A small automation firm builds end-of-line machines to order, each for one customer's packing hall. Its customers still stack cartons by hand. They want a rotating column palletizer that takes cartons from a conveyor and stacks them on pallets standing around it. It must cost clearly less than a jointed robot arm, so it is a middle-priced machine, but one that runs two shifts a day in cardboard dust.

The lids are not always sealed, and some cartons sag. A carton must stay held if power or air fails, and no axis may drop or drift. Some customers will later fit their own tool. The servo cabinet is already the firm's standard and is not part of this job.

The maker is a plate and welding shop with a mill large enough for long frames. Sixty machines a year will not pay for moulds or casting patterns, and two fitters with a crane assemble each one.

| Need | Target or limit |
|---|---|
| Load | 20 kg carton, besides the gripper |
| Carton | 400 × 300 mm, up to 280 mm tall |
| Working radius at the wrist | 700 to 1,600 mm |
| Slewing | 135° each way |
| Height of carton's underside | 144 mm (pallet deck) to 2,000 mm |
| Rate | 300 cartons an hour, conveyor 600 mm high, pallet 90° away |
| Placing error | 5 mm at most |
| Gap needed on the stack side | 25 mm at most |
| Overall height | 4,100 mm at most |
| Floor area of the foot | 950 mm square at most |
| Mass | 1,050 kg at most |
| Supply | four servo outputs, 220 V, 4,650 W in all; air at 6 bar |
| Tool mount | ISO 9409-1-100-6-M8 |
| Volume | 60 a year |

## Design

**What the machine has to carry**

1. *Moving masses.* I budget 37 kg for the gripper, wrist and trolley together. With the carton, 57 kg travels along the boom. Boom and lift carriage add about 143 kg, so the lift moves 200 kg.

2. *Ranges.* I set radius 610 to 1,800 mm, slew ±150° and lift 2,160 mm. The lift must do more than reach the top layer, because the jaws have to rise clear of the carton they leave there.

3. *Worst moment.* At full radius the column sees about 57 × 9.81 × 1.8 = 1.0 kN m from the trolley and about as much from the boom. Stiffness decides the sections, since the stresses are low.

**A boom that never sticks out behind**

4. *Fixed boom with a trolley inside.* A boom sliding through the carriage would be lighter at short reach. Drawn in from 1,600 to 700 mm, though, its tail would move 900 mm backwards, far beyond the foot and into the aisle. The fixed boom always sweeps 2,000 mm in front, and I accept that. It can strike anyone at the pallets, so a fence with an interlocked gate must enclose all that boom, gripper and carton sweep, which costs floor space. The model below doesn't have this fence, so that need is missed: where conveyor and pallets pass through it, how far it stands from the sweep and how its gate stops the drives have to be worked out for each hall before its machine is released.

5. *Boom section.* Two 160 × 40 × 4 tubes in S235 have I = 8.6 × 10⁶ mm⁴ together. With 560 N at 1.61 m from the root they sink 560 × 1611³ / (3 × 210,000 × 8.6 × 10⁶) = 0.4 mm. Between them lie the lift motor, cable tray and trolley drive.

6. *Column.* A 200 × 250 × 8 tube, 3,031 mm long, has I = 45 × 10⁶ mm⁴ in the boom's direction. Picking up the carton tilts it by 353,000 × 2,500 / (210,000 × 45 × 10⁶) = 0.0001 rad, or 0.2 mm at the wrist.

**Lifting 200 kg without holding it by motor**

7. *Rack rather than screw.* A 32 mm screw of 20 mm lead must turn at 1,800 rpm for 600 mm/s, but over 2.4 m it whirls near 900 rpm. A module 3 rack has no such limit. The 2 kW servo gives 7.7 × 15 / 0.0375 = 3.1 kN before losses, 2.8 kN rated. The 6 kN peak puts 225 N m on a reducer good for 300.

8. *Counterweight.* Eighteen slabs of 6.7 kg run inside the column on two leaf chains. The drive then holds about 0.75 kN instead of 2 kN, and the rest is free for acceleration. It can still hold the boom if a chain is lost.

9. *Guides.* Two size 30 rails stand 190 mm apart, with blocks 220 mm apart on each. Tilting about the rails gives 1.7 kN m / (2 × 0.22 m) = 3.9 kN a block, and peak slew torque adds 2.2 / (2 × 0.19) = 5.8 kN. Braking the lift in the same stop adds about 3.5 kN. The sum of 13 kN compares with a rating of 38.7 kN.

**Turning and stopping a long boom**

10. *Slew.* A bought four-point ring with 90 outer teeth meets an 18-tooth pinion. With the 40:1 reducer that makes 200:1, so 2,000 rpm gives 60°/s. I estimate the inertia at 420 kg m². The 2,200 N m peak stops it in 6°, and 10 ms of reaction add 0.6°. That nearly fills the 7° between limit switch and stop, so the inertia has to be worked out from weighed parts before release. The reducer sits in an eccentric bush, which sets the mesh to 0.08 mm of backlash.

11. *Hard stops.* An unbraked slew carries ½ × 420 × 1.05² = 230 J. A dog inside the ring meets a rocker, which presses one of two cellular buffers. A plain fixed stop would take the blow with almost no travel. Lift and reach have buffers 32 mm past their working ranges.

12. *Reach and wrist.* The 400 W servo gives 1.27 × 7 / 0.02 = 444 N before losses, 400 N rated, or 7 m/s² on 57 kg. A worm reducer turns the wrist at 50 N m and resists being driven back. It lies flat, so the trolley passes under the lift motor.

**Holding a carton whose lid may be open**

13. *Clamp and hook, not suction.* Suction cups would lift an unsealed lid off its carton. A 40 mm cylinder pulls the jaws together with 1,056 mm² × 0.6 MPa = 630 N. At a friction of 0.4, two faces hold 500 N against the carton's 196 N. A hook then swings 23 mm under one edge for travel.

14. *A thin side toward the stack.* The moving jaw is a 10 mm plate with a 3 mm pad and nothing else up to carton height. It opens 6 mm to let go, so it needs 19 mm. The hook and its two cylinders sit on the other jaw.

15. *Loss of power or air.* Slew, lift and reach motors have brakes. Closed-centre valves keep jaw and hook where they are, and check valves in the cylinder ports hold the air if a tube bursts. The wrist has no brake, only its worm; whether it drifts is to be tested.

**Making sixty a year without tooling**

- Base, column, carriage and boom are welded from laser-cut plate and sawn S235. Seats for ring, rails, racks and blocks are milled after welding, because welding would pull finished seats out of line.
- Covers are 1.5 mm DC01, laser-cut and mostly folded or rolled.
- The gripper is screwed together from 6061 plate and bar, which keeps mass off the boom's end. The hook is stainless sheet.
- Pinions are hobbed and case-hardened. Axles, wrist shaft and wrist housing are turned from C45.
- Motors, reducers, ring, guides, racks, bearings, chains, bellows and pneumatics are bought.

**Cables**

- Cables make one loose turn in the base, which takes the slewing as twist. They rise through the ring, and cable chains serve lift and reach.
- A conduit loop feeds the gripper. It allows half a turn each way.

**Assembly and service**

1. Anchor the floor plate; set the base on it; fit buffers and rocker; bolt down and level the base; fit the ring.
2. Lower the column, with its rails, rack and slew drive, onto the ring.
3. Lower the counterweight onto the lock screw and fit the chain wheels.
4. Bolt on the carriage, then the bench-built boom, located by two dowels.
5. Hang the chains, stow the lock screw and fit the gripper.
6. Pull in cables; close bellows and covers.

For service the same lock screw holds boom and counterweight. Four nipples in the boom's root grease the lift blocks.

**Check against the brief**

- Load 20 kg: drives and lift guides carry it by calculation; trolley guides, wrist bearing and welded frames are to be tested.
- Two shifts a day in cardboard dust: not shown. The boom is open below. The life of guides, racks, chains and welds has to be worked out, and the trolley run in dust.
- Carton: met from about 80 mm tall. The sensor in the fixed jaw sits between the hook's forks, 72 mm above the carton's underside; at 172 mm it would miss all cartons under about 180 mm. The pads begin 50 mm up, so an 80 mm carton gives them 30 mm to press on. Whether a soft one bears that, and a sagging one stays up with the hook under one edge only, is to be tested, and the buyer has to be asked for the lowest carton packed. The jaws open to 352 mm, and there is about 335 mm of height under the gripper.
- Radius: met by the slide, 610 to 1,800 mm; whether the hose loop clears the column at the inner end is to be tested. Slewing: met, ±150°.
- Carton height: met, 133 to 2,293 mm with the base flat on its plate. Jaws and hook hang low enough to leave 144 − 133 = 11 mm in hand at the bottom; if they hung 10 mm higher, 1 mm would be left, and the first layer would drop by whatever levelling adds beyond it. Levelling may lift the base by 5 mm, which leaves its bolts 40 − 3 − 20 − 5 = 12 mm of thread in the floor plate. The other 6 mm are for a floor that falls toward the pallets. A 280 mm carton at 2,000 mm needs a further 278 mm before the open hook clears it, so the top has 2,293 − 2,278 = 15 mm in hand.
- Rate: to be tested. The top layer takes 3.4 m of lifting in 5.6 s, 1.9 s of gripping and about 1.2 s of starts and stops: 8.7 s against 12. With the pallet 270° away it would miss, at about 270 an hour.
- Placing error: to be tested. Mesh and reducer give 0.6 + 0.5 mm at full radius; wrist play comes on top.
- Stack-side gap: to be tested. It is 19 mm if the air-driven jaw stops at its 6 mm of opening; an overrun adds to it.
- Height 3,668 mm and foot 850 mm square: met.
- Mass: 935 kg estimated; to be weighed.
- Supply: met, 1,500 + 2,000 + 400 + 750 = 4,650 W.
- Tool mount: met, six M8 on a 100 mm circle round a 63 mm recess.
- Held on power or air failure: provided for; to be tested.
- Price: not costed; parts and hours have to be priced against a jointed arm before release.

Weak spots still open:

- The open hook ends only 2 mm above the carton's underside, so a raised pallet board can touch it. The buyer has to say how far boards stand up; the prongs may have to be shorter.
- The hook side needs about 115 mm of free space, so stacking order must keep it outward. Each customer's pallet pattern has to be checked for that.
- The lower bellows has only 86 mm to fold into when the lift sits on its squeezed buffer, which needs thin cloth made to order. Its maker has to confirm the 82 mm I count on.
- Only software limits protect the wrist's hose loop. A limit switch has to be added there; it isn't in the model yet.

design.py (build123d, millimetres) builds the pieces and their assembly, and ends with product, the parts list, where each made piece names the folder of its shop programs. Its other words: bodies: what moves as one, the first standing still; joins: how the copies of a body hold; joints: a tree, each at 0 in the pose drawn; stops: copies that meet at the end of a range; loops: pins that close a linkage; couples: gears, screws, belts and cables; cables: drawn only; order: each copy with the way it comes from, and how far; show: about six seconds of the product at work; stands: false if it is held, hung or bolted down; mounted: what a wall, door or bench holds; slings: cloth or cord fast to two bodies; carries: the load of its use; yearly: how many are made in a year; spec: the ratings, loads, sizes and flows of such a product; drives: what moves each axis; tools: tool points with their payload. Part 1 of 6:

FILE: design.py
"""Four-axis column palletizer with a carton clamp: slew, lift, reach and wrist."""

import math
from collections import namedtuple
from functools import cache

from build123d import *


X, Y, Z = Vector(1, 0, 0), Vector(0, 1, 0), Vector(0, 0, 1)
UP = (Align.CENTER, Align.CENTER, Align.MIN)
DOWN = (Align.CENTER, Align.CENTER, Align.MAX)
FLIP = Rot(180, 0, 0)


def both(size):
    return (-size, size)


def grid(xs, ys):
    return [(x, y) for x in xs for y in ys]


def row(count, pitch, middle=0):
    return [middle + (k - (count - 1) / 2) * pitch for k in range(count)]


def polar(radius, angle):
    return (radius * math.cos(math.radians(angle)), radius * math.sin(math.radians(angle)))


def bolt_circle(diameter, count, start=0, centre=(0, 0)):
    spots = [polar(diameter / 2, start + k * 360 / count) for k in range(count)]
    return [(centre[0] + x, centre[1] + y) for x, y in spots]


# ---------------------------------------------------------------- standards
PITCH = {3: 0.5, 4: 0.7, 5: 0.8, 6: 1, 8: 1.25, 10: 1.5, 12: 1.75, 16: 2}  # ISO 261
CLEAR = {3: 3.4, 4: 4.5, 5: 5.5, 6: 6.6, 8: 9, 10: 11, 12: 13.5, 16: 17.5}  # ISO 273, medium
SINK = {4: 8, 5: 9.5, 6: 11, 8: 14, 10: 17.5, 12: 20}  # counterbores for ISO 4762
HEAD = {3: 5.5, 4: 7, 5: 8.5, 6: 10, 8: 13, 10: 16, 12: 18, 16: 24}  # ISO 4762; from M6 also a nut's width across flats
SOCKET = {3: 2.5, 4: 3, 5: 4, 6: 5, 8: 6, 10: 8, 12: 10, 16: 14}
BUTTON = {4: (7.6, 2.2, 2.5), 5: (9.5, 2.75, 3)}  # ISO 7380: head, height, socket
HEX_HEAD = {5: (8, 3.5), 12: (18, 7.5), 16: (24, 10)}  # ISO 4017: across flats, height
NUT = {"ISO4032": {12: 10.8, 16: 14.8}, "ISO4035": {10: 5, 12: 6, 16: 8}, "ISO7040": {6: 5.2, 8: 6.8}}
SHOULDER_SCREW = {8: (6, 11, 13), 10: (8, 13, 16), 20: (16, 22, 30)}  # ISO 7379: thread, its length, head
WASHER = {"ISO7089": {8: (8.4, 16, 1.6), 16: (17, 30, 3)}, "ISO7093": {12: (13, 37, 3), 16: (17, 50, 3)}, "ISO7094": {5: (5.5, 18, 2)}}
LEAD_IN = 0.5  # chamfer on seats, spigots and shaft ends
PLAY = 0.05  # running gap inside bought units
SLIP = 0.02  # a pilot, and the wrist shaft in its wheel, is this much under its H7 bore
DOWEL_PRESS, BUSH_PRESS, RING_PRESS = 0.03, 0.04, 0.02  # interference of dowels, wrapped bushes and N7 bearing seats
SHEET, BEND_R = 1.5, 1.5  # covers
FOLD = SHEET + BEND_R
SEAM = 0.3  # between flanges that meet

# ---------------------------------------------------------------- axes
SLEW_RANGE, WRIST_RANGE = 150, 180  # degrees each way
LIFT_DOWN, LIFT_UP = 1110, 1050
REACH_MIN, REACH, REACH_MAX = 610, 1105, 1800  # the gripper turns clear of the knee from 566 on, so even on the inner buffer
# Past each end of a working range the limit switch trips, the axis brakes, and only then comes the buffer. From full speed, loaded and
# with 10 ms to react, lift and reach need 27 mm and the slew 6.6 degrees. SQUEEZE is kept free behind a slide's buffer face
TRIP, BRAKING, SQUEEZE, SLEW_TRIP, SLEW_BRAKING = 2, 30, 20, 1, 7
OVERRUN, SLEW_END = TRIP + BRAKING, SLEW_RANGE + SLEW_TRIP + SLEW_BRAKING
LIFT_ENDS, REACH_ENDS = (-LIFT_DOWN - OVERRUN, LIFT_UP + OVERRUN), (REACH_MIN - REACH - OVERRUN, REACH_MAX - REACH + OVERRUN)

# ---------------------------------------------------------------- drives
Servo = namedtuple("Servo", "frame pilot circle screw shaft shaft_l flange length cap cap_l")
BIG_SERVO = Servo(130, 110, 145, 8, 22, 55, 12, 230, 84, 40)
WRIST_SERVO = Servo(80, 70, 90, 5, 19, 35, 8, 135, 56, 28)
REACH_SERVO = Servo(60, 50, 70, 4, 14, 30, 7, 150, 48, 26)
SERVO_PILOT_L = 3
Key = namedtuple("Key", "width height length in_shaft in_hub")  # DIN 6885 A
Spline = namedtuple("Spline", "count bore outside width")  # ISO 14, centred on its bore; the flanks bear 70 MPa at most at peak torque
Pinion = namedtuple("Pinion", "module teeth width spline screw stand_off backlash")  # stand_off: hub to reducer face
SLEW_PINION = Pinion(5, 18, 50, Spline(8, 36, 40, 7), 16, 32, 0.08)
LIFT_PINION = Pinion(3, 25, 32, Spline(6, 28, 32, 7), 12, 44, 0.15)
REACH_PINION = Pinion(2, 20, 18, Spline(6, 11, 14, 3), 5, 12, 0.1)
WRIST_KEY, SPLINE_R, SPLINE_GAP = Key(8, 7, 50, 4, 3.3), 0.3, 0.2
PRESSURE_ANGLE, ROOT_FILLET = 20, 0.53  # the fillet in modules
Planetary = namedtuple("Planetary", "flange body length pilot pilot_l circle screw")
SLEW_REDUCER = Planetary(142, 138, 175, 130, 12, 165, 10)
LIFT_REDUCER = Planetary(105, 100, 125, 90, 30, 120, 8)
REACH_REDUCER = Planetary(62, 60, 90, 40, 6, 52, 5)  # right angle: length runs from the output to the motor face
REDUCER_FLANGE_T, ADAPTER_T = 12, 25
SLEW_MOTOR_TURN = 45  # so a straight driver passes motor and adapter on its way to the reducer's screws
ECCENTRIC_D, ECCENTRIC_THROW, ECCENTRIC_COLLAR, COLLAR_RECESS, SPANNER_HOLE = 142, 0.7, (148, 3), 150, (3.2, 6)
ECCENTRIC_PLAY = 0.2  # outside and inside, so that it turns by hand; the reducer's four screws keep the setting
WORM_CENTRES, WORM_H, WORM_HALF, WORM_FACE = 50, 85, 60, 90
WORM_PILOT, WORM_BORE, WORM_WHEEL, WORM_D = 70, 25, 70, 28
WORM_SCREWS = bolt_circle(85, 4, 45)
Guide = namedtuple("Guide", "width high waist pitch screw sink top gap block_w block_l steel_l along across deep")
GUIDE_30 = Guide(28, 26, 20.5, 80, 8, 12, 45, 6, 60, 97.4, 70, 40, 40, 10)
GUIDE_20 = Guide(20, 17.5, 14.6, 60, 5, 8.5, 30, 4.6, 44, 77.5, 50.5, 36, 32, 6)
Rack = namedtuple("Rack", "module teeth width back screw screw_at screws sink")  # back, screw_at: behind the pitch line
LIFT_RACK = Rack(3, 246, 30, 26, 8, 17, 18, 8)
REACH_RACK = Rack(2, 212, 20, 18, 5, 11, 12, 7)
Pad = namedtuple("Pad", "length width thick edge shoulder")  # edge: from its screws to the datum shoulder
SHOULDER_H = 3

# ---------------------------------------------------------------- base
FLOOR, FLOOR_T = 850, 20
ANCHOR_AT, ANCHOR_HOLE, ANCHOR_L = 392, 22, 80
ANCHORS = grid(both(ANCHOR_AT), both(ANCHOR_AT))
SPARE_ANCHORS = bolt_circle(2 * ANCHOR_AT, 4)
FLANGE, FLANGE_T, FLANGE_R, FLANGE_BORE = 680, 20, 15, 300
FLANGE_BOLT_AT, JACK_L = 310, 60
FLANGE_BOLTS = grid(both(FLANGE_BOLT_AT), both(FLANGE_BOLT_AT)) + bolt_circle(2 * FLANGE_BOLT_AT, 4)
JACKS = grid(both(FLANGE_BOLT_AT), both(FLANGE_BOLT_AT / 2)) + grid(both(FLANGE_BOLT_AT / 2), both(FLANGE_BOLT_AT))
EARTH_BAR, EARTH_BAR_Y, BASE_EARTHS = (100, 70, 10), 205, grid(row(3, 38), (20,))
TABLE_EARTH, ROOT_EARTH = (-180, -85), (-20, 70)
LUG_T, LUG_L, TOOTHED_T = 1, 22, 0.7
BOX, BASE_TOP, BASE_TOP_T = 510, 291, 25
FRAME = BOX - 2 * SHEET
WALL_Z = FLOOR_T + FLANGE_T
WALL_H = BASE_TOP - BASE_TOP_T - WALL_Z
WALL_T, WINDOW = 10, (360, 150, 25)
PANEL_GAP = 10  # above the flange
PANEL_SCREWS = grid(both(218), (40, 188))
PLUG_PANEL_T, PLUG_Z, AIR_INLET_X, INLET_NUT_T = 4, 113, 95, 5
Connector = namedtuple("Connector", "at length cut holes")  # bulkhead housings of size 24 B and 10 B
POWER_PLUG = Connector((-100, PLUG_Z), 140, 112, grid(both(65), both(16)))
SIGNAL_PLUG = Connector((25, PLUG_Z), 93, 66, grid(both(41.5), both(16)))
CONNECTOR_W, CONNECTOR_H, CONNECTOR_CUT_W, AIR_INLET = 43, 29, 35, (AIR_INLET_X, PLUG_Z)
CONNECTOR_SCREWS = [(plug.at[0] + u, PLUG_Z + v) for plug in (POWER_PLUG, SIGNAL_PLUG) for u, v in plug.holes]
CABLE_BORE = 90

# ---------------------------------------------------------------- slewing ring and end stops
RING_TEETH, RING_BORE, RING_RACE, RING_CIRCLE, RING_OD = 90, 270, 356, 400, 430
RING_H, RING_STEP, RING_FACE, RING_SEAT = 80, 10, 50, 1
RING_Z = BASE_TOP - RING_SEAT
BASE_SEAT, TABLE_SEAT = (RING_RACE - 4, RING_OD + 0.2), (RING_BORE - 4, RING_RACE + 0.2)  # each centres its ring
TOOLING_HOLES = grid(both(65), both(85))
RING_BOLTS = bolt_circle(RING_CIRCLE, 16, 11.25)
TABLE_BOLTS = [spot for start in row(4, 15) for spot in bolt_circle(310, 4, start)]
RING_SINK, RING_THREAD = 13, 30
RING_NIPPLES, NIPPLE_WELL = (90, 180), (16, 12)  # sunk in the outer ring below its teeth; the gun goes in under the skirt
ACCESS_HOLE, ACCESS_HOLES = 22, [polar(RING_CIRCLE / 2, angle) for angle in (78.75, 140)]  # slewing brings one of them over each ring bolt
SLEW_X = -SLEW_PINION.module * (RING_TEETH + SLEW_PINION.teeth) / 2
SLEW_SCREWS = bolt_circle(SLEW_REDUCER.circle, 4, 45, (SLEW_X, 0))
# Each stop takes its axis unbraked at full speed and load, rotor included:
#   slew   230 J squeeze a buffer by 24 mm with 20 kN; at the buffer's limit of 31 kN the dog has 165 MPa and the rocker 225
#   lift   110 J, 14 mm, 17 kN; with the drive's peak push on top, 24 kN: 140 MPa in stop and striker
#   reach  21 J, 13 mm, 3.3 kN; with the peak push 4.6 kN, taken 20 mm above the trolley's plate
Buffer = namedtuple("Buffer", "diameter length stud stud_l")
SLEW_BUFFER, BIG_BUFFER, SMALL_BUFFER = Buffer(80, 40, 12, 20), Buffer(50, 50, 10, 20), Buffer(30, 40, 8, 20)
LIFT_STOP_X, LIFT_STOP_W, LIFT_STOP_T, STRIKER_W, STRIKER_T = 128, 46, 25, 56, 20
END_BLOCK, END_BUFFER_H, TROLLEY_DOG, TROLLEY_DOG_XS, TROLLEY_DOG_SCREWS = (40, 35, 70), 18, (40, 25, 35), (-200, 50), both(10)
SENSOR_L, SENSOR_GAP = 45, 5  # the gap under the passing dog; it is set by the sensor's thread and nut
SLIDE_SWITCH, SWITCH_TAIL, SWITCH_HOLES, SWITCH_SINK, SWITCH_GAP = (30, 18, 10), 21, grid((-13,), both(5)), 3, 2.5  # a cam passes over its top
SLEW_SENSOR_AT, SLEW_SENSOR_OUT = 66, 8
DOG_SPAN, DOG_Z = (60, 125), BASE_TOP + SLEW_SENSOR_OUT + SENSOR_GAP
ROCKER_X, ROCKER_T, ROCKER_DROP, ROCKER_PIN, ROCKER_SLOT = -110, 25, 50, (20, 70), (31, 100, 5)  # its pin hangs ROCKER_DROP under the base top
ROCKER_HEAD, ROCKER_NECK, ROCKER_ROOT, ROCKER_ROOT_R, ROCKER_KEEL = (18, 106), 82, 32, 15, 40
ROCKER_ARM, ROCKER_TIP, STOP_LUG = 90, 12, (60, 75, 22)
STRIKE_PLATE, STRIKE_PLATE_AT = (96, 90, 6), 94  # covers a buffer's whole face through the rocker's swing
ROCKER_SEAT = ROCKER_DROP - SLEW_BUFFER.length - STRIKE_PLATE[2]  # the top of its arms, above the pin

# ---------------------------------------------------------------- turntable and column
TABLE_Z, TABLE_T = RING_Z + RING_H - RING_SEAT, 25
TABLE_TOP = TABLE_Z + TABLE_T
SKIRT_R, SKIRT_H, TAIL, TAIL_HALF = 270, 82, 354, 110
TABLE_R = SKIRT_R - SHEET
TAIL_CORNER = Vector(SHEET - TAIL, TAIL_HALF - SHEET)
TANGENT = math.degrees(math.atan2(TAIL_CORNER.Y, TAIL_CORNER.X) - math.acos(TABLE_R / TAIL_CORNER.length))
SKIRT_START = math.degrees(SEAM / TABLE_R)
TAIL_EDGE = math.sqrt(TAIL_CORNER.length**2 - TABLE_R**2)
SKIRT_ANGLES, SKIRT_ALONG, APRON_SCREW = row(4, 36, 60), (65, 200), 85
COLUMN_X, COLUMN_Y, COLUMN_R, COLUMN_TOP = 200, 250, 12, 3425
COLUMN_WALL = 8
COLUMN_L, FACE, SIDE = COLUMN_TOP - TABLE_TOP, COLUMN_X / 2, COLUMN_Y / 2
RIB_AT, RIB_T, RIB_H, RIB_FOOT, RIB_TIP, RIB_TIP_R = 82, 12, 585, 110, 20, 18
RIB_HOLES = [(48, 68, 54), (37, 205, 38), (28, 320, 28)]  # out from the column, height, diameter
HOUSING_KNEE, HOUSING_DEPTH, ROOF_ANGLE = 394, TAIL - FACE - SEAM, 37.5
GUARD_HALF, GUARD_GAP, GUARD_BACK = 60, 4, 45  # round the slew pinion
HOUSING_BAR, HOUSING_BAR_Z = 20, 945
HEAD_BACK, HEAD_T = -120, 15
EYE_BOLT, HEAD_EYES = 12, grid((-106, 170), (0,))  # tapped holes for the crane, in the head plate and the boom's ties
HEAD_TOP = COLUMN_TOP + HEAD_T
CAP_BACK, CAP_FRONT, CAP_W, CAP_H = -174, 220, 300, 228
CAP_SCREWS, CAP_STRIP = (-100, 120), (250, 25, 8)
CAP_STRIP_X = sum(CAP_SCREWS) / 2

# ---------------------------------------------------------------- lift
BOOM_Z, BOOM_H, BOOM_ROOT, BOOM_TIP = 1755, 230, 138, 2000
BOOM_W = 286
BOOM_TOP = BOOM_Z + BOOM_H
CARRIAGE_Z, CARRIAGE_W, CHEEK_X = 1642, 270, 97
CHEEK_HOLE_X, CHEEK_HOLE_Z, BRACKET_HOLES = 118, 1812, grid(both(12), both(14))
KNEE_X, KNEE_ANGLE, KNEE_SCREWS = 214, 47, [(147, 1666), (147, 1736)]
KNEE_HALF = CARRIAGE_W / 2 + SEAM  # inside; the cover goes over the painted carriage
# A pleat of two 30 mm flanks opens to 52 mm and is pressed shut to 1.7. With both buffers squeezed, the lower bellows spans 86 to 2,350 mm
# (46 pleats: 82 to 2,396), the upper one 338 to 2,602 (52 pleats: 102 to 2,718).
Bellows = namedtuple("Bellows", "foot top front collar stack lying open")  # stack: height of the pleats that lie loosely on each other
LOWER_BELLOWS = Bellows(TABLE_TOP, CARRIAGE_Z, 208, 0, 160, 25, 21)
UPPER_BELLOWS = Bellows(BOOM_TOP, COLUMN_TOP, 246, 10, 70, 24, 28)
BELLOWS_HALF, BELLOWS_BACK, PLEAT, PLEAT_MIDDLE, PLEAT_CORNER, CLOTH, BELLOWS_FRAME = 135, 102, 30, 8, 12, 1, 2
LIP_EDGE, SHELF_SCREWS, HEAD_LIP_SCREWS = 6, grid((182,), both(129)), grid((120, 185), both(142))
FOOT_LIP_SCREWS = grid((120,), both(149)) + grid((222,), row(3, 95))
# Guides, rack and carriage
PAD_W, PAD_T, LIFT_RAIL_Y, LIFT_RAIL_L, LIFT_RAIL_Z = 30, 10, 95, 2600, 1785
LIFT_PAD, LIFT_PADS = Pad(880, 32, PAD_T, GUIDE_30.width / 2, 4), 3
LIFT_Z = 1915
LIFT_RACK_Z = LIFT_Z + sum(LIFT_ENDS) / 2
LIFT_RACK_L = LIFT_RACK.teeth * math.pi * LIFT_RACK.module
LIFT_PITCH_Y = LIFT_PINION.module * LIFT_PINION.teeth / 2
RACK_PAD_Y, RACK_PAD_L = 50, 2320
LIFT_RAIL_HOLES = row(LIFT_RAIL_L // GUIDE_30.pitch + 1, GUIDE_30.pitch)
LIFT_RACK_HOLES = row(LIFT_RACK.screws, LIFT_RACK_L / LIFT_RACK.screws)
LIFT_RACK_HOLE_Y = LIFT_PITCH_Y + LIFT_RACK.screw_at
SHELF_T, SHELF_BACK, SHELF_NOTCH, CHEEK_T = 6, FACE + SLIDE_SWITCH[2] + SWITCH_GAP, 144, 8
SHELF_NOTCHES = [(-114, -76), (31, 114)]
BLOCK_SEAT, BLOCK_SEAT_DEPTH = (63, 307, 9), 1
PLATE_X, PLATE_T = FACE + PAD_T + GUIDE_30.top - BLOCK_SEAT_DEPTH, 20
PLATE_Z, PLATE_H = CARRIAGE_Z + SHELF_T, BOOM_TOP - CARRIAGE_Z - 2 * SHELF_T
LIFT_BLOCKS = grid(both(LIFT_RAIL_Y), row(2, 220, PLATE_H / 2))
LIFT_BLOCK_SINK, REDUCER_SINK, PINION_HOLE = 9, 8.5, 96
ROOT_BOLTS = grid(both(78), row(2, 220, PLATE_H / 2) + row(2, 140, PLATE_H / 2))
ROOT_DOWELS, DOWEL, DOWEL_SLOT_L = grid(both(40), (120,)), 10, 12  # one places the boom; the other stands in a slot and only clocks it
CARRIAGE_TOOLING = grid(both(45), (30, 190))
LIFT_CENTRE = (0, LIFT_Z - PLATE_Z)
LIFT_SCREWS = bolt_circle(LIFT_REDUCER.circle, 4, 45, LIFT_CENTRE)
YOKE = (40, 25, 30)
LIFT_CAM, LIFT_CAM_Y = (PLATE_H, 20, 6), -53
GREASE_POINTS, GREASE_WINDOW, GREASE_PORT, GREASE_ELBOW, NIPPLE_DROP, NIPPLE_L = grid(row(4, 20), (PLATE_H / 2,)), (84, 24), (6, 5.5), (12, 6), 7, 6

# ---------------------------------------------------------------- counterweight
CHAIN_Y, CHAIN_X, CHAIN_H, CHAIN_HOLE = 50, PLATE_X + PLATE_T / 2, 12, 28
WHEEL_D, WHEEL_RIM, WHEEL_W, WHEEL_LIP, WHEEL_BORE = 68, 80, 24, 4, 41
WHEEL_BEARING, WHEEL_RACE = (20, 47, 14), 28.6  # 6204
CIRCLIP_GROOVE, CIRCLIP_T, CIRCLIP_W = 49.5, 1.75, 1.85  # DIN 472, 47 x 1.75
CHAIN_R = (WHEEL_D + CHAIN_H) / 2
AXLES, AXLE_H, AXLE_L, AXLE_D, AXLE_THREAD = (CHAIN_R, CHAIN_X - CHAIN_R), 60, 150, 26, 26
SPACER_BORE, SPACER_L = 20.5, AXLE_L / 2 - CHAIN_Y - WHEEL_BEARING[2] / 2
WHEEL_CHEEK_T, WHEEL_CHEEK_FOOT, WHEEL_CHEEK_SCREWS = 15, 25, (-107, 205)
SLAB, SLAB_T, SLABS, WEIGHT_Z = (164, 210), 25, 18, 1740
WEIGHT_GUIDE_T, TIE_ROD_L, STUD_L = 10, 530, 60
WEIGHT_PLAY, WEIGHT_GIVE = 1, 4  # a side; together they take the raw tube's error of size and squareness
GUIDE_CORNER, GUIDE_RELIEF, FINGER_T, FINGER_L = 35, 3, 5, 75
WEIGHT_TOP = WEIGHT_Z + SLABS * SLAB_T + WEIGHT_GUIDE_T
ANCHOR_BODY, ANCHOR_GRIP = (22, 22, 55), 20
# For assembly, transport and service the lock screw goes through the column from behind, under the counterweight and into the carriage
# plate, and so holds both at the height drawn. At work it is stowed in the turntable, under the rear housing.
LOCK, LOCK_L, LOCK_STOW = 16, 280, (-180, 85)
LOCK_Z = WEIGHT_Z - WEIGHT_GUIDE_T - LOCK / 2

# ---------------------------------------------------------------- boom frame and trolley
ROOT_X, ROOT_T, ROOT_INSET = PLATE_X + PLATE_T, 15, 6
BEAM_X, BEAM_L, BEAM_W, BEAM_H, BEAM_WALL, BEAM_R, BEAM_Y = ROOT_X + ROOT_T, 1800, 40, 160, 4, 5, 114
TIE, TIP_T = (2 * BEAM_Y + 24, 40, 25), 6
BEAM_TOP = BOOM_TOP - SHEET - TIE[2]
BEAM_Z, BEAM_IN = BEAM_TOP - BEAM_H, BEAM_Y - BEAM_W / 2
GUSSET_T, GUSSET_TOE, GUSSET_END, COVER_SCREW_Y = 10, 34, 112, 100
REACH_RAIL_L, REACH_RAIL_X = 1600, 1135
REACH_RAIL_HOLES = row(REACH_RAIL_L // GUIDE_20.pitch + 1, GUIDE_20.pitch)
REACH_PAD, DRIVER_HOLE = Pad(REACH_RAIL_L, 25, PAD_T, GUIDE_20.width / 2, 5), 14
TROLLEY_TOP, TROLLEY_T = BEAM_Z - PAD_T - GUIDE_20.top, 15
TROLLEY_Z, TROLLEY_BACK, TROLLEY_FRONT, TROLLEY_W = TROLLEY_TOP - TROLLEY_T, -222, 84, 274
REACH_BLOCKS = grid((-182, 42), both(BEAM_Y))
TROLLEY_WAY, TROLLEY_SLOT = (-151, -66), (34, 20)
DRIVE_X, DRIVE_Y, DRIVE_H = -100, -54, 33  # reach reducer's face, from the wrist axis and the trolley's top
DRIVE_BRACKET, DRIVE_BRACKET_SCREWS = (74, 66, 10), both(30)
REACH_PITCH_Z = TROLLEY_TOP + DRIVE_H + REACH_PINION.module * REACH_PINION.teeth / 2
REACH_RACK_X = (REACH_MIN + REACH_MAX) / 2 + DRIVE_X
REACH_RACK_L = REACH_RACK.teeth * math.pi * REACH_RACK.module
REACH_RACK_HOLES = row(REACH_RACK.screws, REACH_RACK_L / REACH_RACK.screws)
RACK_STRIP = Pad(1340, 25, 8, REACH_RACK.back - REACH_RACK.screw_at, 8)
STOP_Y, END_BLOCK_Z = END_BLOCK[1] / 2 - BEAM_IN, TROLLEY_TOP + 2
TRAY, TRAY_X, TRAY_Z, TRAY_SCREWS = (1360, 66, 24), 1290, TROLLEY_TOP + WORM_H + 3, row(4, 420)
TRAY_Y, TRAY_LIP, TRAY_SCREW_H = BEAM_IN - TRAY[1] / 2, 11, 17
# The reach's cable chain bends at 7.9 diameters of its thickest cable.
LINK, LINK_WAY, LINK_EAR, LINK_SCREWS, REACH_LOOP_R, FIXED_LINK_X = (20, 58, 15), (46, 10), 12, grid((0,), both(26)), 55, 1235
TRAY_LANE, TRAY_RUN = TRAY_Y - 1, TRAY_Z + SHEET + LINK[2] / 2
POST_RUN = TRAY_RUN + 2 * REACH_LOOP_R
ARM_X, ARM_T, ARM_TOP, ARM_SCREWS = 20, 4, BEAM_TOP - SLIDE_SWITCH[2] - SWITCH_GAP, (0, 28)
LINK_SPACER_H = POST_RUN - LINK[2] / 2 - ARM_TOP
POST_X, POST_Y, POST_T, POST_W, POST_H, POST_SCREWS = 68, -14, 15, 80, ARM_TOP - ARM_T - TROLLEY_TOP, row(4, 20)
TIE_XS = (REACH_MIN - TRIP + ARM_X, 1250, REACH_MAX + TRIP + POST_X + POST_T)
TIE_NOTCH, REACH_SWITCH_Y, SWITCH_LANE_Z = 19, -40, 1935
BOARD, BOARD_H, BOARD_HOLES, SPACER_H = (80, 60, 1.6), 110, grid(both(35), both(25)), 8

# ---------------------------------------------------------------- wrist
HUB_D, HUB_H, HUB_GAP, TOOL_T = 116, 18, 1, 12
HUB_BORE, HUB_SPIGOT, HUB_RELIEF = 56, 5, 73
WRIST_BEARING, WRIST_RACE, WRIST_SINK = (35, 95, 15), 66, 4.4  # crossed rollers
OUTER_SCREWS, INNER_SCREWS = bolt_circle(83, 8, 22.5), bolt_circle(45, 8)
TOOL_Z = TROLLEY_Z - HUB_H - HUB_GAP - TOOL_T
# Tool flange ISO 9409-1-100-6-M8: 125 h8 outside, a 63 H7 recess, six M8 and an 8 H7 pin hole on the 100 circle
TOOL_D, TOOL_HOLES, TOOL_PILOT, TOOL_RECESS, TOOL_DOWEL, TOOL_DOWEL_D = 125, bolt_circle(100, 6, 30), 63, 6, (50, 0), 8
TOOL_SCREWS = [(x, y) for x, y in TOOL_HOLES if abs(x) > 1]  # the gripper takes the four that lie beside its cylinder
SPIGOT_BORE, SPIGOT_OUT, SPIGOT_PRESS, SPIGOT_PLAY = 54, 5.5, 0.06, 0.06  # f8 in the recess
SHAFT_SHOULDER, SHAFT_NECK, SHAFT_IN_WHEEL, SHAFT_SINK = 54, 30, 65, 4
WRIST_KEY_Z = TROLLEY_TOP - TOOL_Z + SHAFT_IN_WHEEL / 2

# ---------------------------------------------------------------- gripper; x from the wrist axis
GRIP_W, GRIP_T = 314, 10
GRIP_L, GRIP_WINDOW, GRIP_WINDOWS = 480, (110, 40), grid(both(110), (145,))
GRIP_Z = TOOL_Z - GRIP_T
SIDE_BAR_T, SIDE_BAR_H, END_BAR_T, END_BAR_H = 15, 78, 12, 60
SIDE_BAR_SCREWS, END_BAR_SCREWS, CORNER_SCREWS = row(4, 130), both(115), (-12, -48)
SIDE_BAR_WINDOW, SIDE_BAR_WINDOWS = (170, 26), grid(both(105), (-48,))
END_BAR_L, END_BAR_Y = GRIP_W - 2 * SIDE_BAR_T, (GRIP_L - END_BAR_T) / 2
HEADER, HEADER_SCREWS = (176, 62, 12), grid(both(65), (-14, -46))
JAW_W, JAW_T, JAW_Z, JAW_TOP_SCREWS = 200, 10, 1288, row(4, 58)
JAW_Y = END_BAR_T - GRIP_L / 2  # outer face of the fixed jaw
JAW_PAD, PAD_Z, EYE = (190, 230, 3), 1408, (0, 1315)  # EYE: the carton sensor, between the hook's forks
BAND, BAND_Z, BAND_SCREWS = (JAW_W, 40, 3), 1578, grid(both(90), both(11))
MANIFOLD, MANIFOLD_ZS, MANIFOLD_SCREWS, MANIFOLD_PORTS = (56, 20, 22), (1610, 1510), both(9), row(3, 18)
MANIFOLD_DROP = 32
CLAMP_STROKE, CLAMP_Y, CLAMP_Z = 100, -8, 1612
CLAMP_BORE, CLAMP_SIDE, CLAMP_L, CLAMP_CAP, CLAMP_COLLAR, CLAMP_ROD, CLAMP_OUT = 40, 54, 205, 33, 35, 16, 48  # ISO 15552, extended rod
CLAMP_SCREWS, CLAMP_BRACKET, CLAMP_BRACKET_SCREWS = grid(both(19), both(19)), (176, 122, 15), both(68) + both(80)
MOVING_JAW_Y = CLAMP_Y + CLAMP_OUT + CLAMP_STROKE  # shut on nothing, it leaves 27 mm for a finger
# The moving jaw is the side that faces the stack: up to 335 mm above a carton's underside it is a bare blade, 13 thick with its pad.
# On the pallet it opens only by RELEASE, to a cylinder switch that is set to the carton's width, and fully once it is lifted clear.
CARTON_W, RELEASE = 300, 6
CLAMPED = MOVING_JAW_Y - JAW_Y - JAW_T - 2 * JAW_PAD[2] - CARTON_W
JAW_RAIL_X, JAW_RAIL_Y, JAW_RAIL_L = 64, 126, 200
JAW_RAIL_HOLES = row(4, GUIDE_20.pitch)
SLIDER, SLIDER_TOP = (180, 70, 15), GRIP_Z - GUIDE_20.top
SLIDER_Y, SLIDER_Z = MOVING_JAW_Y + JAW_T + SLIDER[1] / 2, SLIDER_TOP - SLIDER[2]
JAW_RIB_X, JAW_RIB_H, JAW_RIB_TIP, JAW_RIB_TOP, JAW_RIB_SCREWS = 30, 75, 24, both(22), (-30, -62)
RAM_X, RAM_STROKE, HOOK_OUT, HOOK_Z, CRANK = 60, 50, 12, 1293, 25
RAM_BORE, RAM_TUBE, RAM_CAP_D, RAM_CAP_L, RAM_NOSE, RAM_ROD, RAM_OUT, RAM_PIVOT, RAM_EYE = 25, 26.5, 30, 17, 22, 10, 28, 126, 12  # ISO 6432
RAM_EYE_W, RAM_THREAD, CLEVIS, CLEVIS_L = 16, 22, 20, 40  # DIN 71752 fork
HOOK_Y = JAW_Y - HOOK_OUT
RAM_Y, CRANK_Z = HOOK_Y - CRANK, HOOK_Z + CRANK
RAM_Z = CRANK_Z + CLEVIS_L + NUT["ISO4035"][10] + RAM_OUT
RAM_PORTS = (-RAM_CAP_L / 2, RAM_EYE - RAM_PIVOT + RAM_CAP_L / 2)
CLAMP_PORTS = (-CLAMP_CAP / 2, CLAMP_CAP / 2 - CLAMP_L)
G18, G14 = (9.73, 0.907), (13.16, 1.337)  # ISO 228 ports
FORK_W, FORK_FOOT, FORK_EAR, FORK_SCREW, FORK_END, PIVOT = 50, 8, 10, (18, 22), 30, 8
# The hook carries the carton HOOK_DROP below its pivot; open, its tips end above that, so the carton lands first
HOOK_DROP, LEVER_T, LEVER_BOSS, LEVER_ARM, LEVER_LEG, BUSH_WALL = 50, 10, 9, 11, 23, 1
RAM_SLOT, LEVER_SLOT, LEVER_FLOOR = RAM_EYE_W + 0.4, LEVER_T + 0.6, HOOK_OUT - LEVER_BOSS - 0.5
HOOK_W, HOOK_T, HOOK_EDGE, HOOK_TIP, PRONG, HOOK_SCREWS = 226, 4, 30, 48, 30, (-7, -17)
VALVES, VALVE, VALVE_HOLES = grid(both(95), (-140,)), (60, 27, 18), grid(both(8), (-9,))
ELBOW_H, ELBOW_REACH, CLIPS, CLIP_Z, CROSS_HOSE = 14, 21, both(50), -14, 14
CHECK_H, PILOT_TUBE, REED, CLAMP_SLOT = 30, 4, (5, 5, 22), -24
CLAMP_PISTON, RAM_PISTON = -(CLAMP_L + CLAMP_STROKE) / 2, (RAM_EYE - RAM_PIVOT - RAM_STROKE) / 2  # their middles, with the rod in
PRESSURE_SWITCH, PRESSURE_AT, PRESSURE_HOLES = (40, 24, VALVE[2]), (28, -92), grid(both(10), (-8,))
IO_BOX, IO_BOX_X, IO_HOLES, IO_PORTS, IO_INLET, IO_PLUG_L = (150, 30, VALVE[2]), -123, grid(both(70), (0,)), grid(row(5, 20, 12), both(7)), -54, 22
CLIP_T, CLIP_TAB = 2, 7  # a P-clip's foot, and its screw from what it holds
CROSS_Z = GRIP_Z + CLIP_Z - CLIP_TAB - CROSS_HOSE / 2
CONDUIT_D, CONDUIT_CLIP = 18, (-134, -30)  # on the near end bar
BRANCH_Y, BRANCH_L, BRANCH_T, BRANCH_FORK, BRANCH_SCREW = -194, 44, 16, 9, 10  # the air line's Y connector

# ---------------------------------------------------------------- cable ways
WAY, SMALL_WAY = 50, 32
TRUNK_X, TRUNK_Y, TRUNK_D, TRUNK_BORE, TRUNK_Z = -56, 185, 46, 38, 540  # on the far wall of the column; the bundle is 30 across
GUIDE_ZS = (1100, 1450, CHEEK_HOLE_Z)
BRACKET_T, BRACKET_W, BRACKET_LEG, BRACKET_FOOT = 4, 38, 28, 66
BRACKET_SHIFT = (BRACKET_FOOT - BRACKET_W) / 2  # both ends of the lift loop stand this far outward: it bends at 7.8 diameters of its thickest cable
CHAIN_END, CHAIN_END_THREAD, CHAIN_END_NUT = (56, 24), 12, (56, 6)
KNEE_WAY, SLEW_WAY, SWITCH_WAY, SWITCH_LANE_Y = (226, 1724), (-40, 520), (LIFT_CAM_Y, 440), -68
RELIEF_BAR, RELIEF_Y, RELIEF_LEG = (340, 20, 8), 170, 12
SADDLE, SADDLE_GAP, SADDLE_SCREWS = (106, 12, 18), (82, 13), grid(both(47), (0,))
SWITCH_CABLE, COLUMN_CLIP_ZS, BEAM_CLIP_XS = 4, row(7, 380, 1770), row(4, 360, TIE_XS[1])


# ================================================================ frames and features
def frame(origin, z, x):
    return Plane(origin, x_dir=x, z_dir=z).location


def facing_x(x, y=0, z=0):
    """A plate across the boom: its x is the product's y, its y is up."""
    return frame((x, y, z), X, Y)


def facing_y(y, x=0, z=0):
    """A plate along the boom, growing toward the viewer: its y is up."""
    return frame((x, y, z), -Y, X)


def seats(points, z=0, on=Location(), under=False):
    """Places on a face at height z, each with its z axis out of that face."""
    return [on * Pos(x, y, z) * (FLIP if under else Location()) for x, y in points]


def within(place, places):
    """Places in the product, as seen from the piece that stands at place."""
    return [place.inverse() * p for p in places]


def deeper(places, depth):
    return [p * Pos(0, 0, -depth) for p in places]


def holes(places, diameter, depth):
    with Locations(*places):
        Cylinder(diameter / 2, depth, align=DOWN, mode=Mode.SUBTRACT)


def counterbores(places, screw, sink, depth):
    holes(places, CLEAR[screw], depth)
    holes(places, SINK[screw], sink)


def seat_bore(place, diameter, depth):
    """A bore for a pilot, with its lead-in."""
    holes([place], diameter, depth)
    with Locations(place):
        Cone(diameter / 2, diameter / 2 + LEAD_IN, LEAD_IN, align=DOWN, mode=Mode.SUBTRACT)


def drum(diameter, start, end, mode=Mode.ADD, at=Location()):
    with Locations(at * Pos(0, 0, start)):
        Cylinder(diameter / 2, end - start, align=UP, mode=mode)


def brick(length, width, start, end, mode=Mode.ADD, at=Location()):
    with Locations(at * Pos(0, 0, start)):
        Box(length, width, end - start, align=UP, mode=mode)


def outline(*corners, mode=Mode.ADD):
    """A polygon through the corners, whichever way round they are given."""
    area = sum(a[0] * b[1] - a[1] * b[0] for a, b in zip(corners, corners[1:] + corners[:1]))
    return Polygon(*(corners if area > 0 else corners[::-1]), align=None, mode=mode)


def rims(part, diameter, *heights):
    """The round edges of that diameter at those heights."""
    rounds = part.edges().filter_by(GeomType.CIRCLE)
    return [e for e in rounds if abs(2 * e.radius - diameter) < 0.1 and any(abs(e.arc_center.Z - z) < 0.01 for z in heights)]


def fold_up(start, end, leaf, angle=90, thickness=SHEET, radius=BEND_R):
    """Folds a flange up from the edge start-end of the sheet that lies to its left. leaf: its corners, (out, along)."""
    start, end = Vector(start), Vector(end)
    along = (end - start).normalized()
    hinge = Axis(start + Z * (thickness + radius), -along)
    revolve(Face(Wire.make_polygon([start, end, end + Z * thickness, start + Z * thickness])), hinge, angle)
    flat = Face(Wire.make_polygon([start + along.cross(Z) * u + along * v for u, v in leaf]))
    extrude(flat.rotate(hinge, angle), amount=thickness, dir=Z.rotate(hinge, angle))


def gear_section(module, teeth, backlash=0):
    """Involute spur teeth, one of them on +x."""
    pitch = module * teeth / 2
    base, root, tip = pitch * math.cos(math.radians(PRESSURE_ANGLE)), pitch - 1.25 * module, pitch + module

    def involute(radius):
        angle = math.acos(min(base / radius, 1))
        return math.tan(angle) - angle

    def half(radius):
        return math.degrees((math.pi * module / 2 - backlash) / (2 * pitch) + involute(pitch) - involute(radius))

    foot = max(base, root)
    with BuildSketch(mode=Mode.PRIVATE) as section:
        edges = []
        for k in range(teeth):
            middle = k * 360 / teeth
            for side in both(1):
                edges.append(Edge.make_three_point_arc(*[polar(r, middle + side * half(r)) for r in (foot, (foot + tip) / 2, tip)]))
                if foot > root:
                    edges.append(Edge.make_line(*[polar(r, middle + side * half(foot)) for r in (root, foot)]))
            edges.append(Edge.make_three_point_arc(*[polar(tip, middle + side * half(tip)) for side in (-1, 0, 1)]))
            edges.append(Edge.make_three_point_arc(*[polar(root, middle + a) for a in (half(foot), 180 / teeth, 360 / teeth - half(foot))]))
        make_face(edges)
        if foot > root:
            fillet([corner for corner in section.vertices() if Vector(corner).length < root + 0.01], min(ROOT_FILLET * module, 0.9 * (foot - root)))
    return section.sketch


def block_holes(guide, blocks, along_x=True):
    sizes = (guide.along, guide.across) if along_x else (guide.across, guide.along)
    return [(x + u, y + v) for x, y in blocks for u, v in grid(both(sizes[0] / 2), both(sizes[1] / 2))]


# ================================================================ where the main pieces stand
WALLS = [Rot(0, 0, turn) * facing_y(WALL_T - FRAME / 2, 0, WALL_Z) for turn in (0, 90, 270, 180)]
PLUG_PANEL = WALLS[3] * Pos(0, 0, WALL_T)
BASE_PLATE, TABLE, COLUMN = Pos(0, 0, BASE_TOP - BASE_TOP_T), Pos(0, 0, TABLE_Z), Pos(0, 0, TABLE_TOP)
HOUSING = facing_x(-TAIL, 0, TABLE_TOP)
CAP = Pos((CAP_BACK + CAP_FRONT) / 2, 0, HEAD_TOP + CAP_H) * FLIP
CARRIAGE, ROOT = facing_x(PLATE_X, 0, PLATE_Z), facing_x(ROOT_X, 0, PLATE_Z)
KNEE = Pos(KNEE_X, 0, CARRIAGE_Z) * Rot(0, -KNEE_ANGLE, 0)
BEAMS = [Pos(BEAM_X, y, BEAM_Z + BEAM_H / 2) for y in both(BEAM_Y)]
BOOM_COVER = Pos(BOOM_ROOT, 0, BOOM_TOP) * FLIP
TROLLEY, POST = Pos(REACH, 0, TROLLEY_Z), facing_x(REACH + POST_X, POST_Y, TROLLEY_TOP)
GRIPPER = Pos(REACH, 0, GRIP_Z)
JAW_FACE = facing_y(JAW_Y, REACH)
FIXED_JAW, MOVING_JAW = facing_y(JAW_Y + JAW_T, REACH, JAW_Z), facing_y(MOVING_JAW_Y + JAW_T, REACH, JAW_Z)

ROCKER = facing_x(ROCKER_X, 0, BASE_TOP - BASE_TOP_T - ROCKER_DROP)
SLEW_BUFFERS = seats(grid((ROCKER_X,), both(ROCKER_ARM)), 0, BASE_PLATE, under=True)
ECCENTRIC = Pos(SLEW_X, ECCENTRIC_THROW)
LIFT_SWITCHES = [frame((FACE, LIFT_CAM_Y, z), X, Z) for z in (CARRIAGE_Z - LIFT_DOWN - TRIP, BOOM_TOP + LIFT_UP + TRIP)]
TIE_SWITCH = Pos(REACH_SWITCH_Y, 0) * FLIP
NIPPLE_WELLS = [Rot(0, 0, angle) * facing_x(RING_OD / 2, 0, RING_STEP) for angle in RING_NIPPLES]


def dog_half(radius):
    """Half the slew dog's width: at SLEW_END its slanted face lies flat on the rocker's head."""
    slant = math.radians(180 - SLEW_END)
    return radius * math.tan(slant) - ROCKER_HEAD[0] / math.cos(slant)


def on_each(places, spots, z):
    return [seat for place in places for seat in seats(spots, z, place)]


def skirt_screws(side):
    """Seats on the outside of one half of the skirt."""
    spots = [(angle, 0) for angle in SKIRT_ANGLES] + [(TANGENT, along) for along in SKIRT_ALONG]
    return [Rot(0, 0, side * angle) * facing_x(SKIRT_R, side * along, TABLE_TOP - TABLE_T / 2) for angle, along in spots]


SLEW_SWITCHES = [Rot(0, 0, s * (SLEW_RANGE + SLEW_TRIP)) * Pos(SLEW_SENSOR_AT, s * dog_half(SLEW_SENSOR_AT), BASE_TOP) for s in both(1)]
APRON_SEATS = [frame((-TAIL, y, TABLE_TOP - TABLE_T / 2), -X, Y) for y in both(APRON_SCREW)]
HOUSING_SEATS = [frame((-FACE - HOUSING_BAR / 2, s * TAIL_HALF, HOUSING_BAR_Z), Y * s, X) for s in both(1)]
CAP_SEATS = [frame((x, s * CAP_W / 2, HEAD_TOP + CAP_STRIP[1] / 2), Y * s, X) for s in both(1) for x in CAP_SCREWS]
KNEE_SEATS = [frame((x, s * (KNEE_HALF + SHEET), z), Y * s, X) for s in both(1) for x, z in KNEE_SCREWS]
KNEE_GROMMET = frame((KNEE_WAY[0], KNEE_HALF + SHEET, KNEE_WAY[1]), Y, X)
TRUNK_GROMMET = frame((0, SIDE, TRUNK_Z), Y, X)
SMALL_GROMMETS = [frame((-FACE, *SLEW_WAY), -X, Y), facing_x(FACE, *SWITCH_WAY)]
COLUMN_BRACKETS = [frame((TRUNK_X, SIDE, z), Y, -X) for z in GUIDE_ZS]
CHEEK_BRACKET = frame((CHEEK_HOLE_X, CARRIAGE_W / 2, CHEEK_HOLE_Z), Y, -X)
TRAY_SEATS = [facing_y(BEAM_IN, TRAY_X + x, TRAY_Z + TRAY_SCREW_H) for x in TRAY_SCREWS]
COLUMN_CLIPS = [facing_x(FACE, SWITCH_LANE_Y + SWITCH_CABLE / 2 + CLIP_TAB, z) for z in COLUMN_CLIP_ZS]
BEAM_CLIPS = [frame((x, -BEAM_IN, SWITCH_LANE_Z + SWITCH_CABLE / 2 + CLIP_TAB), Y, -X) for x in BEAM_CLIP_XS]
RELIEF = Pos(0, RELIEF_Y, WALL_Z + PLUG_Z - SADDLE_GAP[1] / 2 - RELIEF_BAR[2]) * Rot(0, 0, 180)
SADDLE_XS = (POWER_PLUG.at[0], SIGNAL_PLUG.at[0])
REACH_RACK_LINE = frame((REACH_RACK_X, RACK_STRIP.thick - BEAM_IN, REACH_PITCH_Z), Y, X)
REACH_RACK_SEATS = seats(grid(REACH_RACK_HOLES, (-REACH_RACK.screw_at,)), REACH_RACK.width - REACH_RACK.sink, REACH_RACK_LINE)
TROLLEY_CLIP = TROLLEY * frame((TROLLEY_WAY[0] + CONDUIT_D / 2 + CLIP_TAB, -BEAM_Y, 0), -Z, Y)
RAM_FORKS = seats(grid(both(RAM_X), (RAM_Z + RAM_PIVOT,)), 0, JAW_FACE)
HOOK_FORKS = seats(grid(both(RAM_X), (HOOK_Z,)), 0, JAW_FACE)
RAM_FORK_HOLES, HOOK_FORK_HOLES = grid(both(FORK_SCREW[0]), both(FORK_SCREW[1])), grid(both(FORK_SCREW[0]), FORK_SCREW[1:])
FORK_SEATS = [s for forks, spots in ((RAM_FORKS, RAM_FORK_HOLES), (HOOK_FORKS, HOOK_FORK_HOLES)) for f in forks for s in seats(spots, 0, f)]
VALVE_PLACES = [GRIPPER * frame((x, y, 0), -Z, Y if x < 0 else -Y) for x, y in VALVES]
PRESSURE_PLACE, IO_PLACE = GRIPPER * frame(PRESSURE_AT, -Z, Y), GRIPPER * frame((IO_BOX_X, 0), -Z, Y)
VALVE_SEATS = on_each(VALVE_PLACES, VALVE_HOLES, 0) + seats(PRESSURE_HOLES, 0, PRESSURE_PLACE) + seats(IO_HOLES, 0, IO_PLACE)


# ================================================================ base
def make_floor_plate():
    with BuildPart() as plate:
        with BuildSketch():
            RectangleRounded(FLOOR, FLOOR, 3)
        extrude(amount=FLOOR_T)
        holes(seats(ANCHORS + SPARE_ANCHORS, FLOOR_T), ANCHOR_HOLE, FLOOR_T)
        holes(seats(FLANGE_BOLTS, FLOOR_T), 16, FLOOR_T)
    return plate.part


def make_base_flange():
    with BuildPart() as flange:
        with BuildSketch():
            RectangleRounded(FLANGE, FLANGE, FLANGE_R)
            Circle(FLANGE_BORE / 2, mode=Mode.SUBTRACT)
        extrude(amount=FLANGE_T)
        holes(seats(FLANGE_BOLTS, FLANGE_T), CLEAR[16], FLANGE_T)
        holes(seats(JACKS, FLANGE_T), 16, FLANGE_T)
    return flange.part


def make_base_wall():
    """Four of them, each butting against the next, carry the slewing ring."""
    with BuildPart() as wall:
        with BuildSketch():
            with Locations((-WALL_T / 2, WALL_H / 2)):
                Rectangle(FRAME - WALL_T, WALL_H)
            with Locations((0, WALL_H / 2)):
                RectangleRounded(*WINDOW, mode=Mode.SUBTRACT)
        extrude(amount=WALL_T)
        holes(seats(PANEL_SCREWS, WALL_T), 5, WALL_T)
    return wall.part


def ring_seat(diameters, z):
    with BuildSketch(Plane.XY.offset(z)) as seat:
        Circle(diameters[1] / 2)
        Circle(diameters[0] / 2, mode=Mode.SUBTRACT)
    extrude(seat.sketch, amount=RING_SEAT, mode=Mode.SUBTRACT)


def make_base_top():
    with BuildPart() as top:
        with BuildSketch():
            Rectangle(FRAME, FRAME)
            Circle(CABLE_BORE / 2, mode=Mode.SUBTRACT)
            with Locations((ROCKER_X, 0)):
                RectangleRounded(*ROCKER_SLOT, mode=Mode.SUBTRACT)
        extrude(amount=BASE_TOP_T)
        ring_seat(BASE_SEAT, BASE_TOP_T - RING_SEAT)
        holes(seats(TOOLING_HOLES, BASE_TOP_T), CLEAR[6], BASE_TOP_T)
        holes(seats(RING_BOLTS, BASE_TOP_T), 12, BASE_TOP_T)
        holes(within(BASE_PLATE, SLEW_SWITCHES), 12, BASE_TOP_T)
        holes(within(BASE_PLATE, SLEW_BUFFERS), SLEW_BUFFER.stud, BASE_TOP_T)
    return top.part


def make_base_panel(thickness=SHEET):
    with BuildPart() as panel:
        with BuildSketch():
            with Locations((-BOX / 2, PANEL_GAP)):
                Rectangle(BOX - SHEET - SEAM, BASE_TOP - WALL_Z - PANEL_GAP, align=Align.MIN)
        extrude(amount=thickness)
        holes(seats(PANEL_SCREWS, thickness), CLEAR[5], thickness)
    return panel.part


def make_connector_panel():
    with BuildPart() as panel:
        add(make_base_panel(PLUG_PANEL_T))
        with BuildSketch():
            for plug in (POWER_PLUG, SIGNAL_PLUG):
                with Locations(plug.at):
                    RectangleRounded(plug.cut, CONNECTOR_CUT_W, 2)
        extrude(amount=PLUG_PANEL_T, mode=Mode.SUBTRACT)
        holes(seats(CONNECTOR_SCREWS, PLUG_PANEL_T), 4, PLUG_PANEL_T)
        holes(seats([AIR_INLET], PLUG_PANEL_T), 16, PLUG_PANEL_T)
    return panel.part


def make_relief_bar():
    """A stirrup on the connector panel. The cables are clamped to it on the bench, so the connectors feel nothing of the slewing."""
    length, width, thickness = RELIEF_BAR
    legs = FRAME / 2 - RELIEF_Y - width / 2
    with BuildPart() as bar:
        with BuildSketch():
            Rectangle(length, width)
            with Locations(*grid(both((length - RELIEF_LEG) / 2), (-width / 2,))):
                Rectangle(RELIEF_LEG, legs, align=(Align.CENTER, Align.MAX))
        extrude(amount=thickness)
        holes(on_each(seats(grid(SADDLE_XS, (0,))), SADDLE_SCREWS, thickness), 4, thickness)
    return bar.part


def make_earth_bar():
    """Its screws face the window behind the connector panel."""
    return tapped_bar(*EARTH_BAR, BASE_EARTHS, 6)


def make_slew_stop():
    """A rocker: its head stands in the dog's way, inside the slewing ring, and each arm bears on a buffer under the base top."""
    (head, top), arm, tip = ROCKER_HEAD, ROCKER_SEAT, ROCKER_ARM + SLEW_BUFFER.diameter / 2
    side = [(head, top), (head, ROCKER_NECK), (ROCKER_ROOT, arm), (tip, arm), (tip, arm - ROCKER_TIP), (ROCKER_ROOT, -ROCKER_KEEL)]
    with BuildPart() as stop:
        with BuildSketch() as flat:
            outline(*side, *[(-x, y) for x, y in side[::-1]])
            fillet(flat.vertices().sort_by_distance((0, 0))[2:], 4)
            fillet(flat.vertices().sort_by_distance((0, 0))[:2], ROCKER_ROOT_R)
        extrude(amount=ROCKER_T)
        holes([Pos(0, 0, ROCKER_T)], ROCKER_PIN[0], ROCKER_T)
    return stop.part


def make_strike_plate():
    """Welded across an arm of the rocker, which is narrower than its buffer."""
    length, width, thickness = STRIKE_PLATE
    with BuildPart() as plate:
        with BuildSketch():
            RectangleRounded(length, width, 20)
        extrude(amount=thickness)
    return plate.part


def make_stop_lug():
    width, height, thickness = STOP_LUG
    with BuildPart() as lug:
        brick(width, height, 0, thickness, at=Pos(0, ROCKER_DROP - height / 2))
        holes([Pos(0, 0, thickness)], ROCKER_PIN[0], thickness)
    return lug.part

def make_lift_stop():
    """Welded to the column; its round nose leaves the way to the table bolts free."""
    with BuildPart() as stop:
        with BuildSketch():
            Circle(LIFT_STOP_W / 2)
            Rectangle(LIFT_STOP_X - FACE, LIFT_STOP_W, align=(Align.MAX, Align.CENTER))
        extrude(amount=LIFT_STOP_T)
        holes([Pos(0, 0, LIFT_STOP_T)], BIG_BUFFER.stud, LIFT_STOP_T)
    return stop.part


def make_end_block():
    """Welded to the near beam; it holds a reach buffer just above the trolley's plate."""
    with BuildPart() as block:
        Box(*END_BLOCK, align=UP)
        holes([facing_x(END_BLOCK[0] / 2, 0, END_BUFFER_H)], SMALL_BUFFER.stud, END_BLOCK[0])
    return block.part


# ================================================================ column
def make_turntable():
    with BuildPart() as table:
        with BuildSketch():
            with BuildLine():
                near, far = polar(TABLE_R, -TANGENT), polar(TABLE_R, TANGENT)
                ThreePointArc(near, (TABLE_R, 0), far)
                Polyline(far, TAIL_CORNER, (TAIL_CORNER.X, -TAIL_CORNER.Y), near)
            make_face()
            Circle(CABLE_BORE / 2, mode=Mode.SUBTRACT)
        extrude(amount=TABLE_T)
        ring_seat(TABLE_SEAT, 0)
        holes(seats(TOOLING_HOLES, TABLE_T), CLEAR[6], TABLE_T)
        holes([ECCENTRIC * Pos(0, 0, TABLE_T)], COLLAR_RECESS, ECCENTRIC_COLLAR[1])
        holes([ECCENTRIC * Pos(0, 0, TABLE_T)], ECCENTRIC_D, TABLE_T)
        holes(seats(ACCESS_HOLES, TABLE_T), ACCESS_HOLE, TABLE_T)
        holes(seats([LOCK_STOW], TABLE_T), LOCK, TABLE_T)
        counterbores(seats(TABLE_BOLTS, TABLE_T), 12, RING_SINK, TABLE_T)
        holes(seats(SLEW_SCREWS, TABLE_T), SLEW_REDUCER.screw, TABLE_T)
        holes(seats([TABLE_EARTH], TABLE_T), 6, TABLE_T)
        holes(seats(FOOT_LIP_SCREWS, TABLE_T), 5, 14)
        holes(within(TABLE, skirt_screws(1) + skirt_screws(-1) + APRON_SEATS), 5, SHEET + 14)
    return table.part


def make_slew_eccentric():
    """The slew reducer's seat. A pin spanner turns it from below until the mesh has its backlash; the reducer's flange then clamps its collar."""
    collar, thickness = ECCENTRIC_COLLAR
    with BuildPart() as bush:
        drum(ECCENTRIC_D - ECCENTRIC_PLAY, 0, TABLE_T)
        drum(collar, TABLE_T - thickness, TABLE_T)
        chamfer(rims(bush, ECCENTRIC_D - ECCENTRIC_PLAY, 0), LEAD_IN)
        seat_bore(Pos(0, -ECCENTRIC_THROW, TABLE_T), SLEW_REDUCER.pilot + ECCENTRIC_PLAY, TABLE_T)
        holes(seats(bolt_circle((ECCENTRIC_D + SLEW_REDUCER.pilot) / 2, 2, 90, (0, -ECCENTRIC_THROW / 2)), under=True), *SPANNER_HOLE)
    return bush.part


def make_slew_dog():
    side = [(x, dog_half(x)) for x in DOG_SPAN]
    with BuildPart() as dog:
        with BuildSketch():
            outline(*side, *[(x, -y) for x, y in side[::-1]])
        extrude(amount=TABLE_Z - DOG_Z)
    return dog.part


def make_column():
    face = facing_x(FACE)
    rails = [(y, LIFT_RAIL_Z + z) for y, z in grid(both(LIFT_RAIL_Y), LIFT_RAIL_HOLES)]
    racks = [(LIFT_RACK_HOLE_Y, LIFT_RACK_Z + z) for z in LIFT_RACK_HOLES]
    with BuildPart() as column:
        with BuildSketch():
            RectangleRounded(COLUMN_X, COLUMN_Y, COLUMN_R)
            RectangleRounded(COLUMN_X - 2 * COLUMN_WALL, COLUMN_Y - 2 * COLUMN_WALL, COLUMN_R - COLUMN_WALL, mode=Mode.SUBTRACT)
        extrude(amount=COLUMN_L)
        holes(within(COLUMN, seats(rails + racks, 0, face)), 8, COLUMN_WALL)
        holes(within(COLUMN, on_each(LIFT_SWITCHES, SWITCH_HOLES, 0)), 3, COLUMN_WALL)
        holes(within(COLUMN, [facing_x(FACE, 0, LOCK_Z)]), CLEAR[LOCK], COLUMN_X)
        holes(within(COLUMN, COLUMN_CLIPS), 4, COLUMN_WALL)
        holes(within(COLUMN, [s for b in COLUMN_BRACKETS for s in seats(BRACKET_HOLES, 0, b)]), 5, COLUMN_WALL)
        holes(within(COLUMN, [TRUNK_GROMMET]), WAY, COLUMN_WALL)
        holes(within(COLUMN, SMALL_GROMMETS), SMALL_WAY, COLUMN_WALL)
    return column.part


def tapped_bar(length, width, height, spots, screw):
    with BuildPart() as bar:
        Box(length, width, height, align=UP)
        holes(seats(spots, height), screw, height)
    return bar.part


def guide_pad(size, spots, screw):
    """A bar that is welded on oversize. Its seat and datum shoulder are then milled in one set-up with its neighbours', and stay bare of paint."""
    back = size.edge + size.shoulder
    with BuildPart() as pad:
        brick(size.length, size.width, 0, size.thick, at=Pos(0, back - size.width / 2))
        brick(size.length, size.shoulder, 0, size.thick + SHOULDER_H, at=Pos(0, back - size.shoulder / 2))
        holes(seats(grid(spots, (0,)), size.thick), screw, size.thick)
    return pad.part


# Three lengths butt under each lift rail
def make_lift_pad():
    return guide_pad(LIFT_PAD, row(len(LIFT_RAIL_HOLES) // LIFT_PADS, GUIDE_30.pitch), GUIDE_30.screw)


def make_rack_pad():
    return tapped_bar(RACK_PAD_L, PAD_W, PAD_T, grid(LIFT_RACK_HOLES, (RACK_PAD_Y - LIFT_RACK_HOLE_Y,)), 8)


def make_foot_rib():
    with BuildPart() as rib:
        with BuildSketch() as flat:
            outline((0, 0), (RIB_FOOT, 0), (RIB_TIP, RIB_H), (0, RIB_H))
            fillet(flat.vertices().group_by(Axis.Y)[-1].sort_by(Axis.X)[-1], RIB_TIP_R)
            for out, height, diameter in RIB_HOLES:
                with Locations((out, height)):
                    Circle(diameter / 2, mode=Mode.SUBTRACT)
        extrude(amount=RIB_T)
    return rib.part


def make_housing_bar():
    half = TAIL_HALF - SHEET
    with BuildPart() as bar:
        Box(2 * half, HOUSING_BAR, HOUSING_BAR, align=UP)
        holes([frame((s * half, 0, HOUSING_BAR / 2), X * s, Y) for s in both(1)], 5, 14)
    return bar.part


def make_head_plate():
    """Its window lets the counterweight in."""
    with BuildPart() as plate:
        with BuildSketch():
            with Locations(((HEAD_BACK + CAP_FRONT) / 2, 0)):
                RectangleRounded(CAP_FRONT - HEAD_BACK, CAP_W, 2)
            RectangleRounded(COLUMN_X - 2 * COLUMN_WALL + 2, COLUMN_Y - 2 * COLUMN_WALL + 2, 5, mode=Mode.SUBTRACT)
        extrude(amount=HEAD_T)
        holes(seats(grid((CHAIN_X,), both(CHAIN_Y)), HEAD_T), CHAIN_HOLE, HEAD_T)
        holes(seats(grid(WHEEL_CHEEK_SCREWS, both((AXLE_L + WHEEL_CHEEK_T) / 2)), HEAD_T), 8, HEAD_T)
        holes(seats(HEAD_LIP_SCREWS, HEAD_T), 5, HEAD_T)
        holes(seats(HEAD_EYES, HEAD_T), EYE_BOLT, HEAD_T)
    return plate.part


def make_cap_strip():
    return tapped_bar(*CAP_STRIP, [(x - CAP_STRIP_X, 0) for x in CAP_SCREWS], 5)
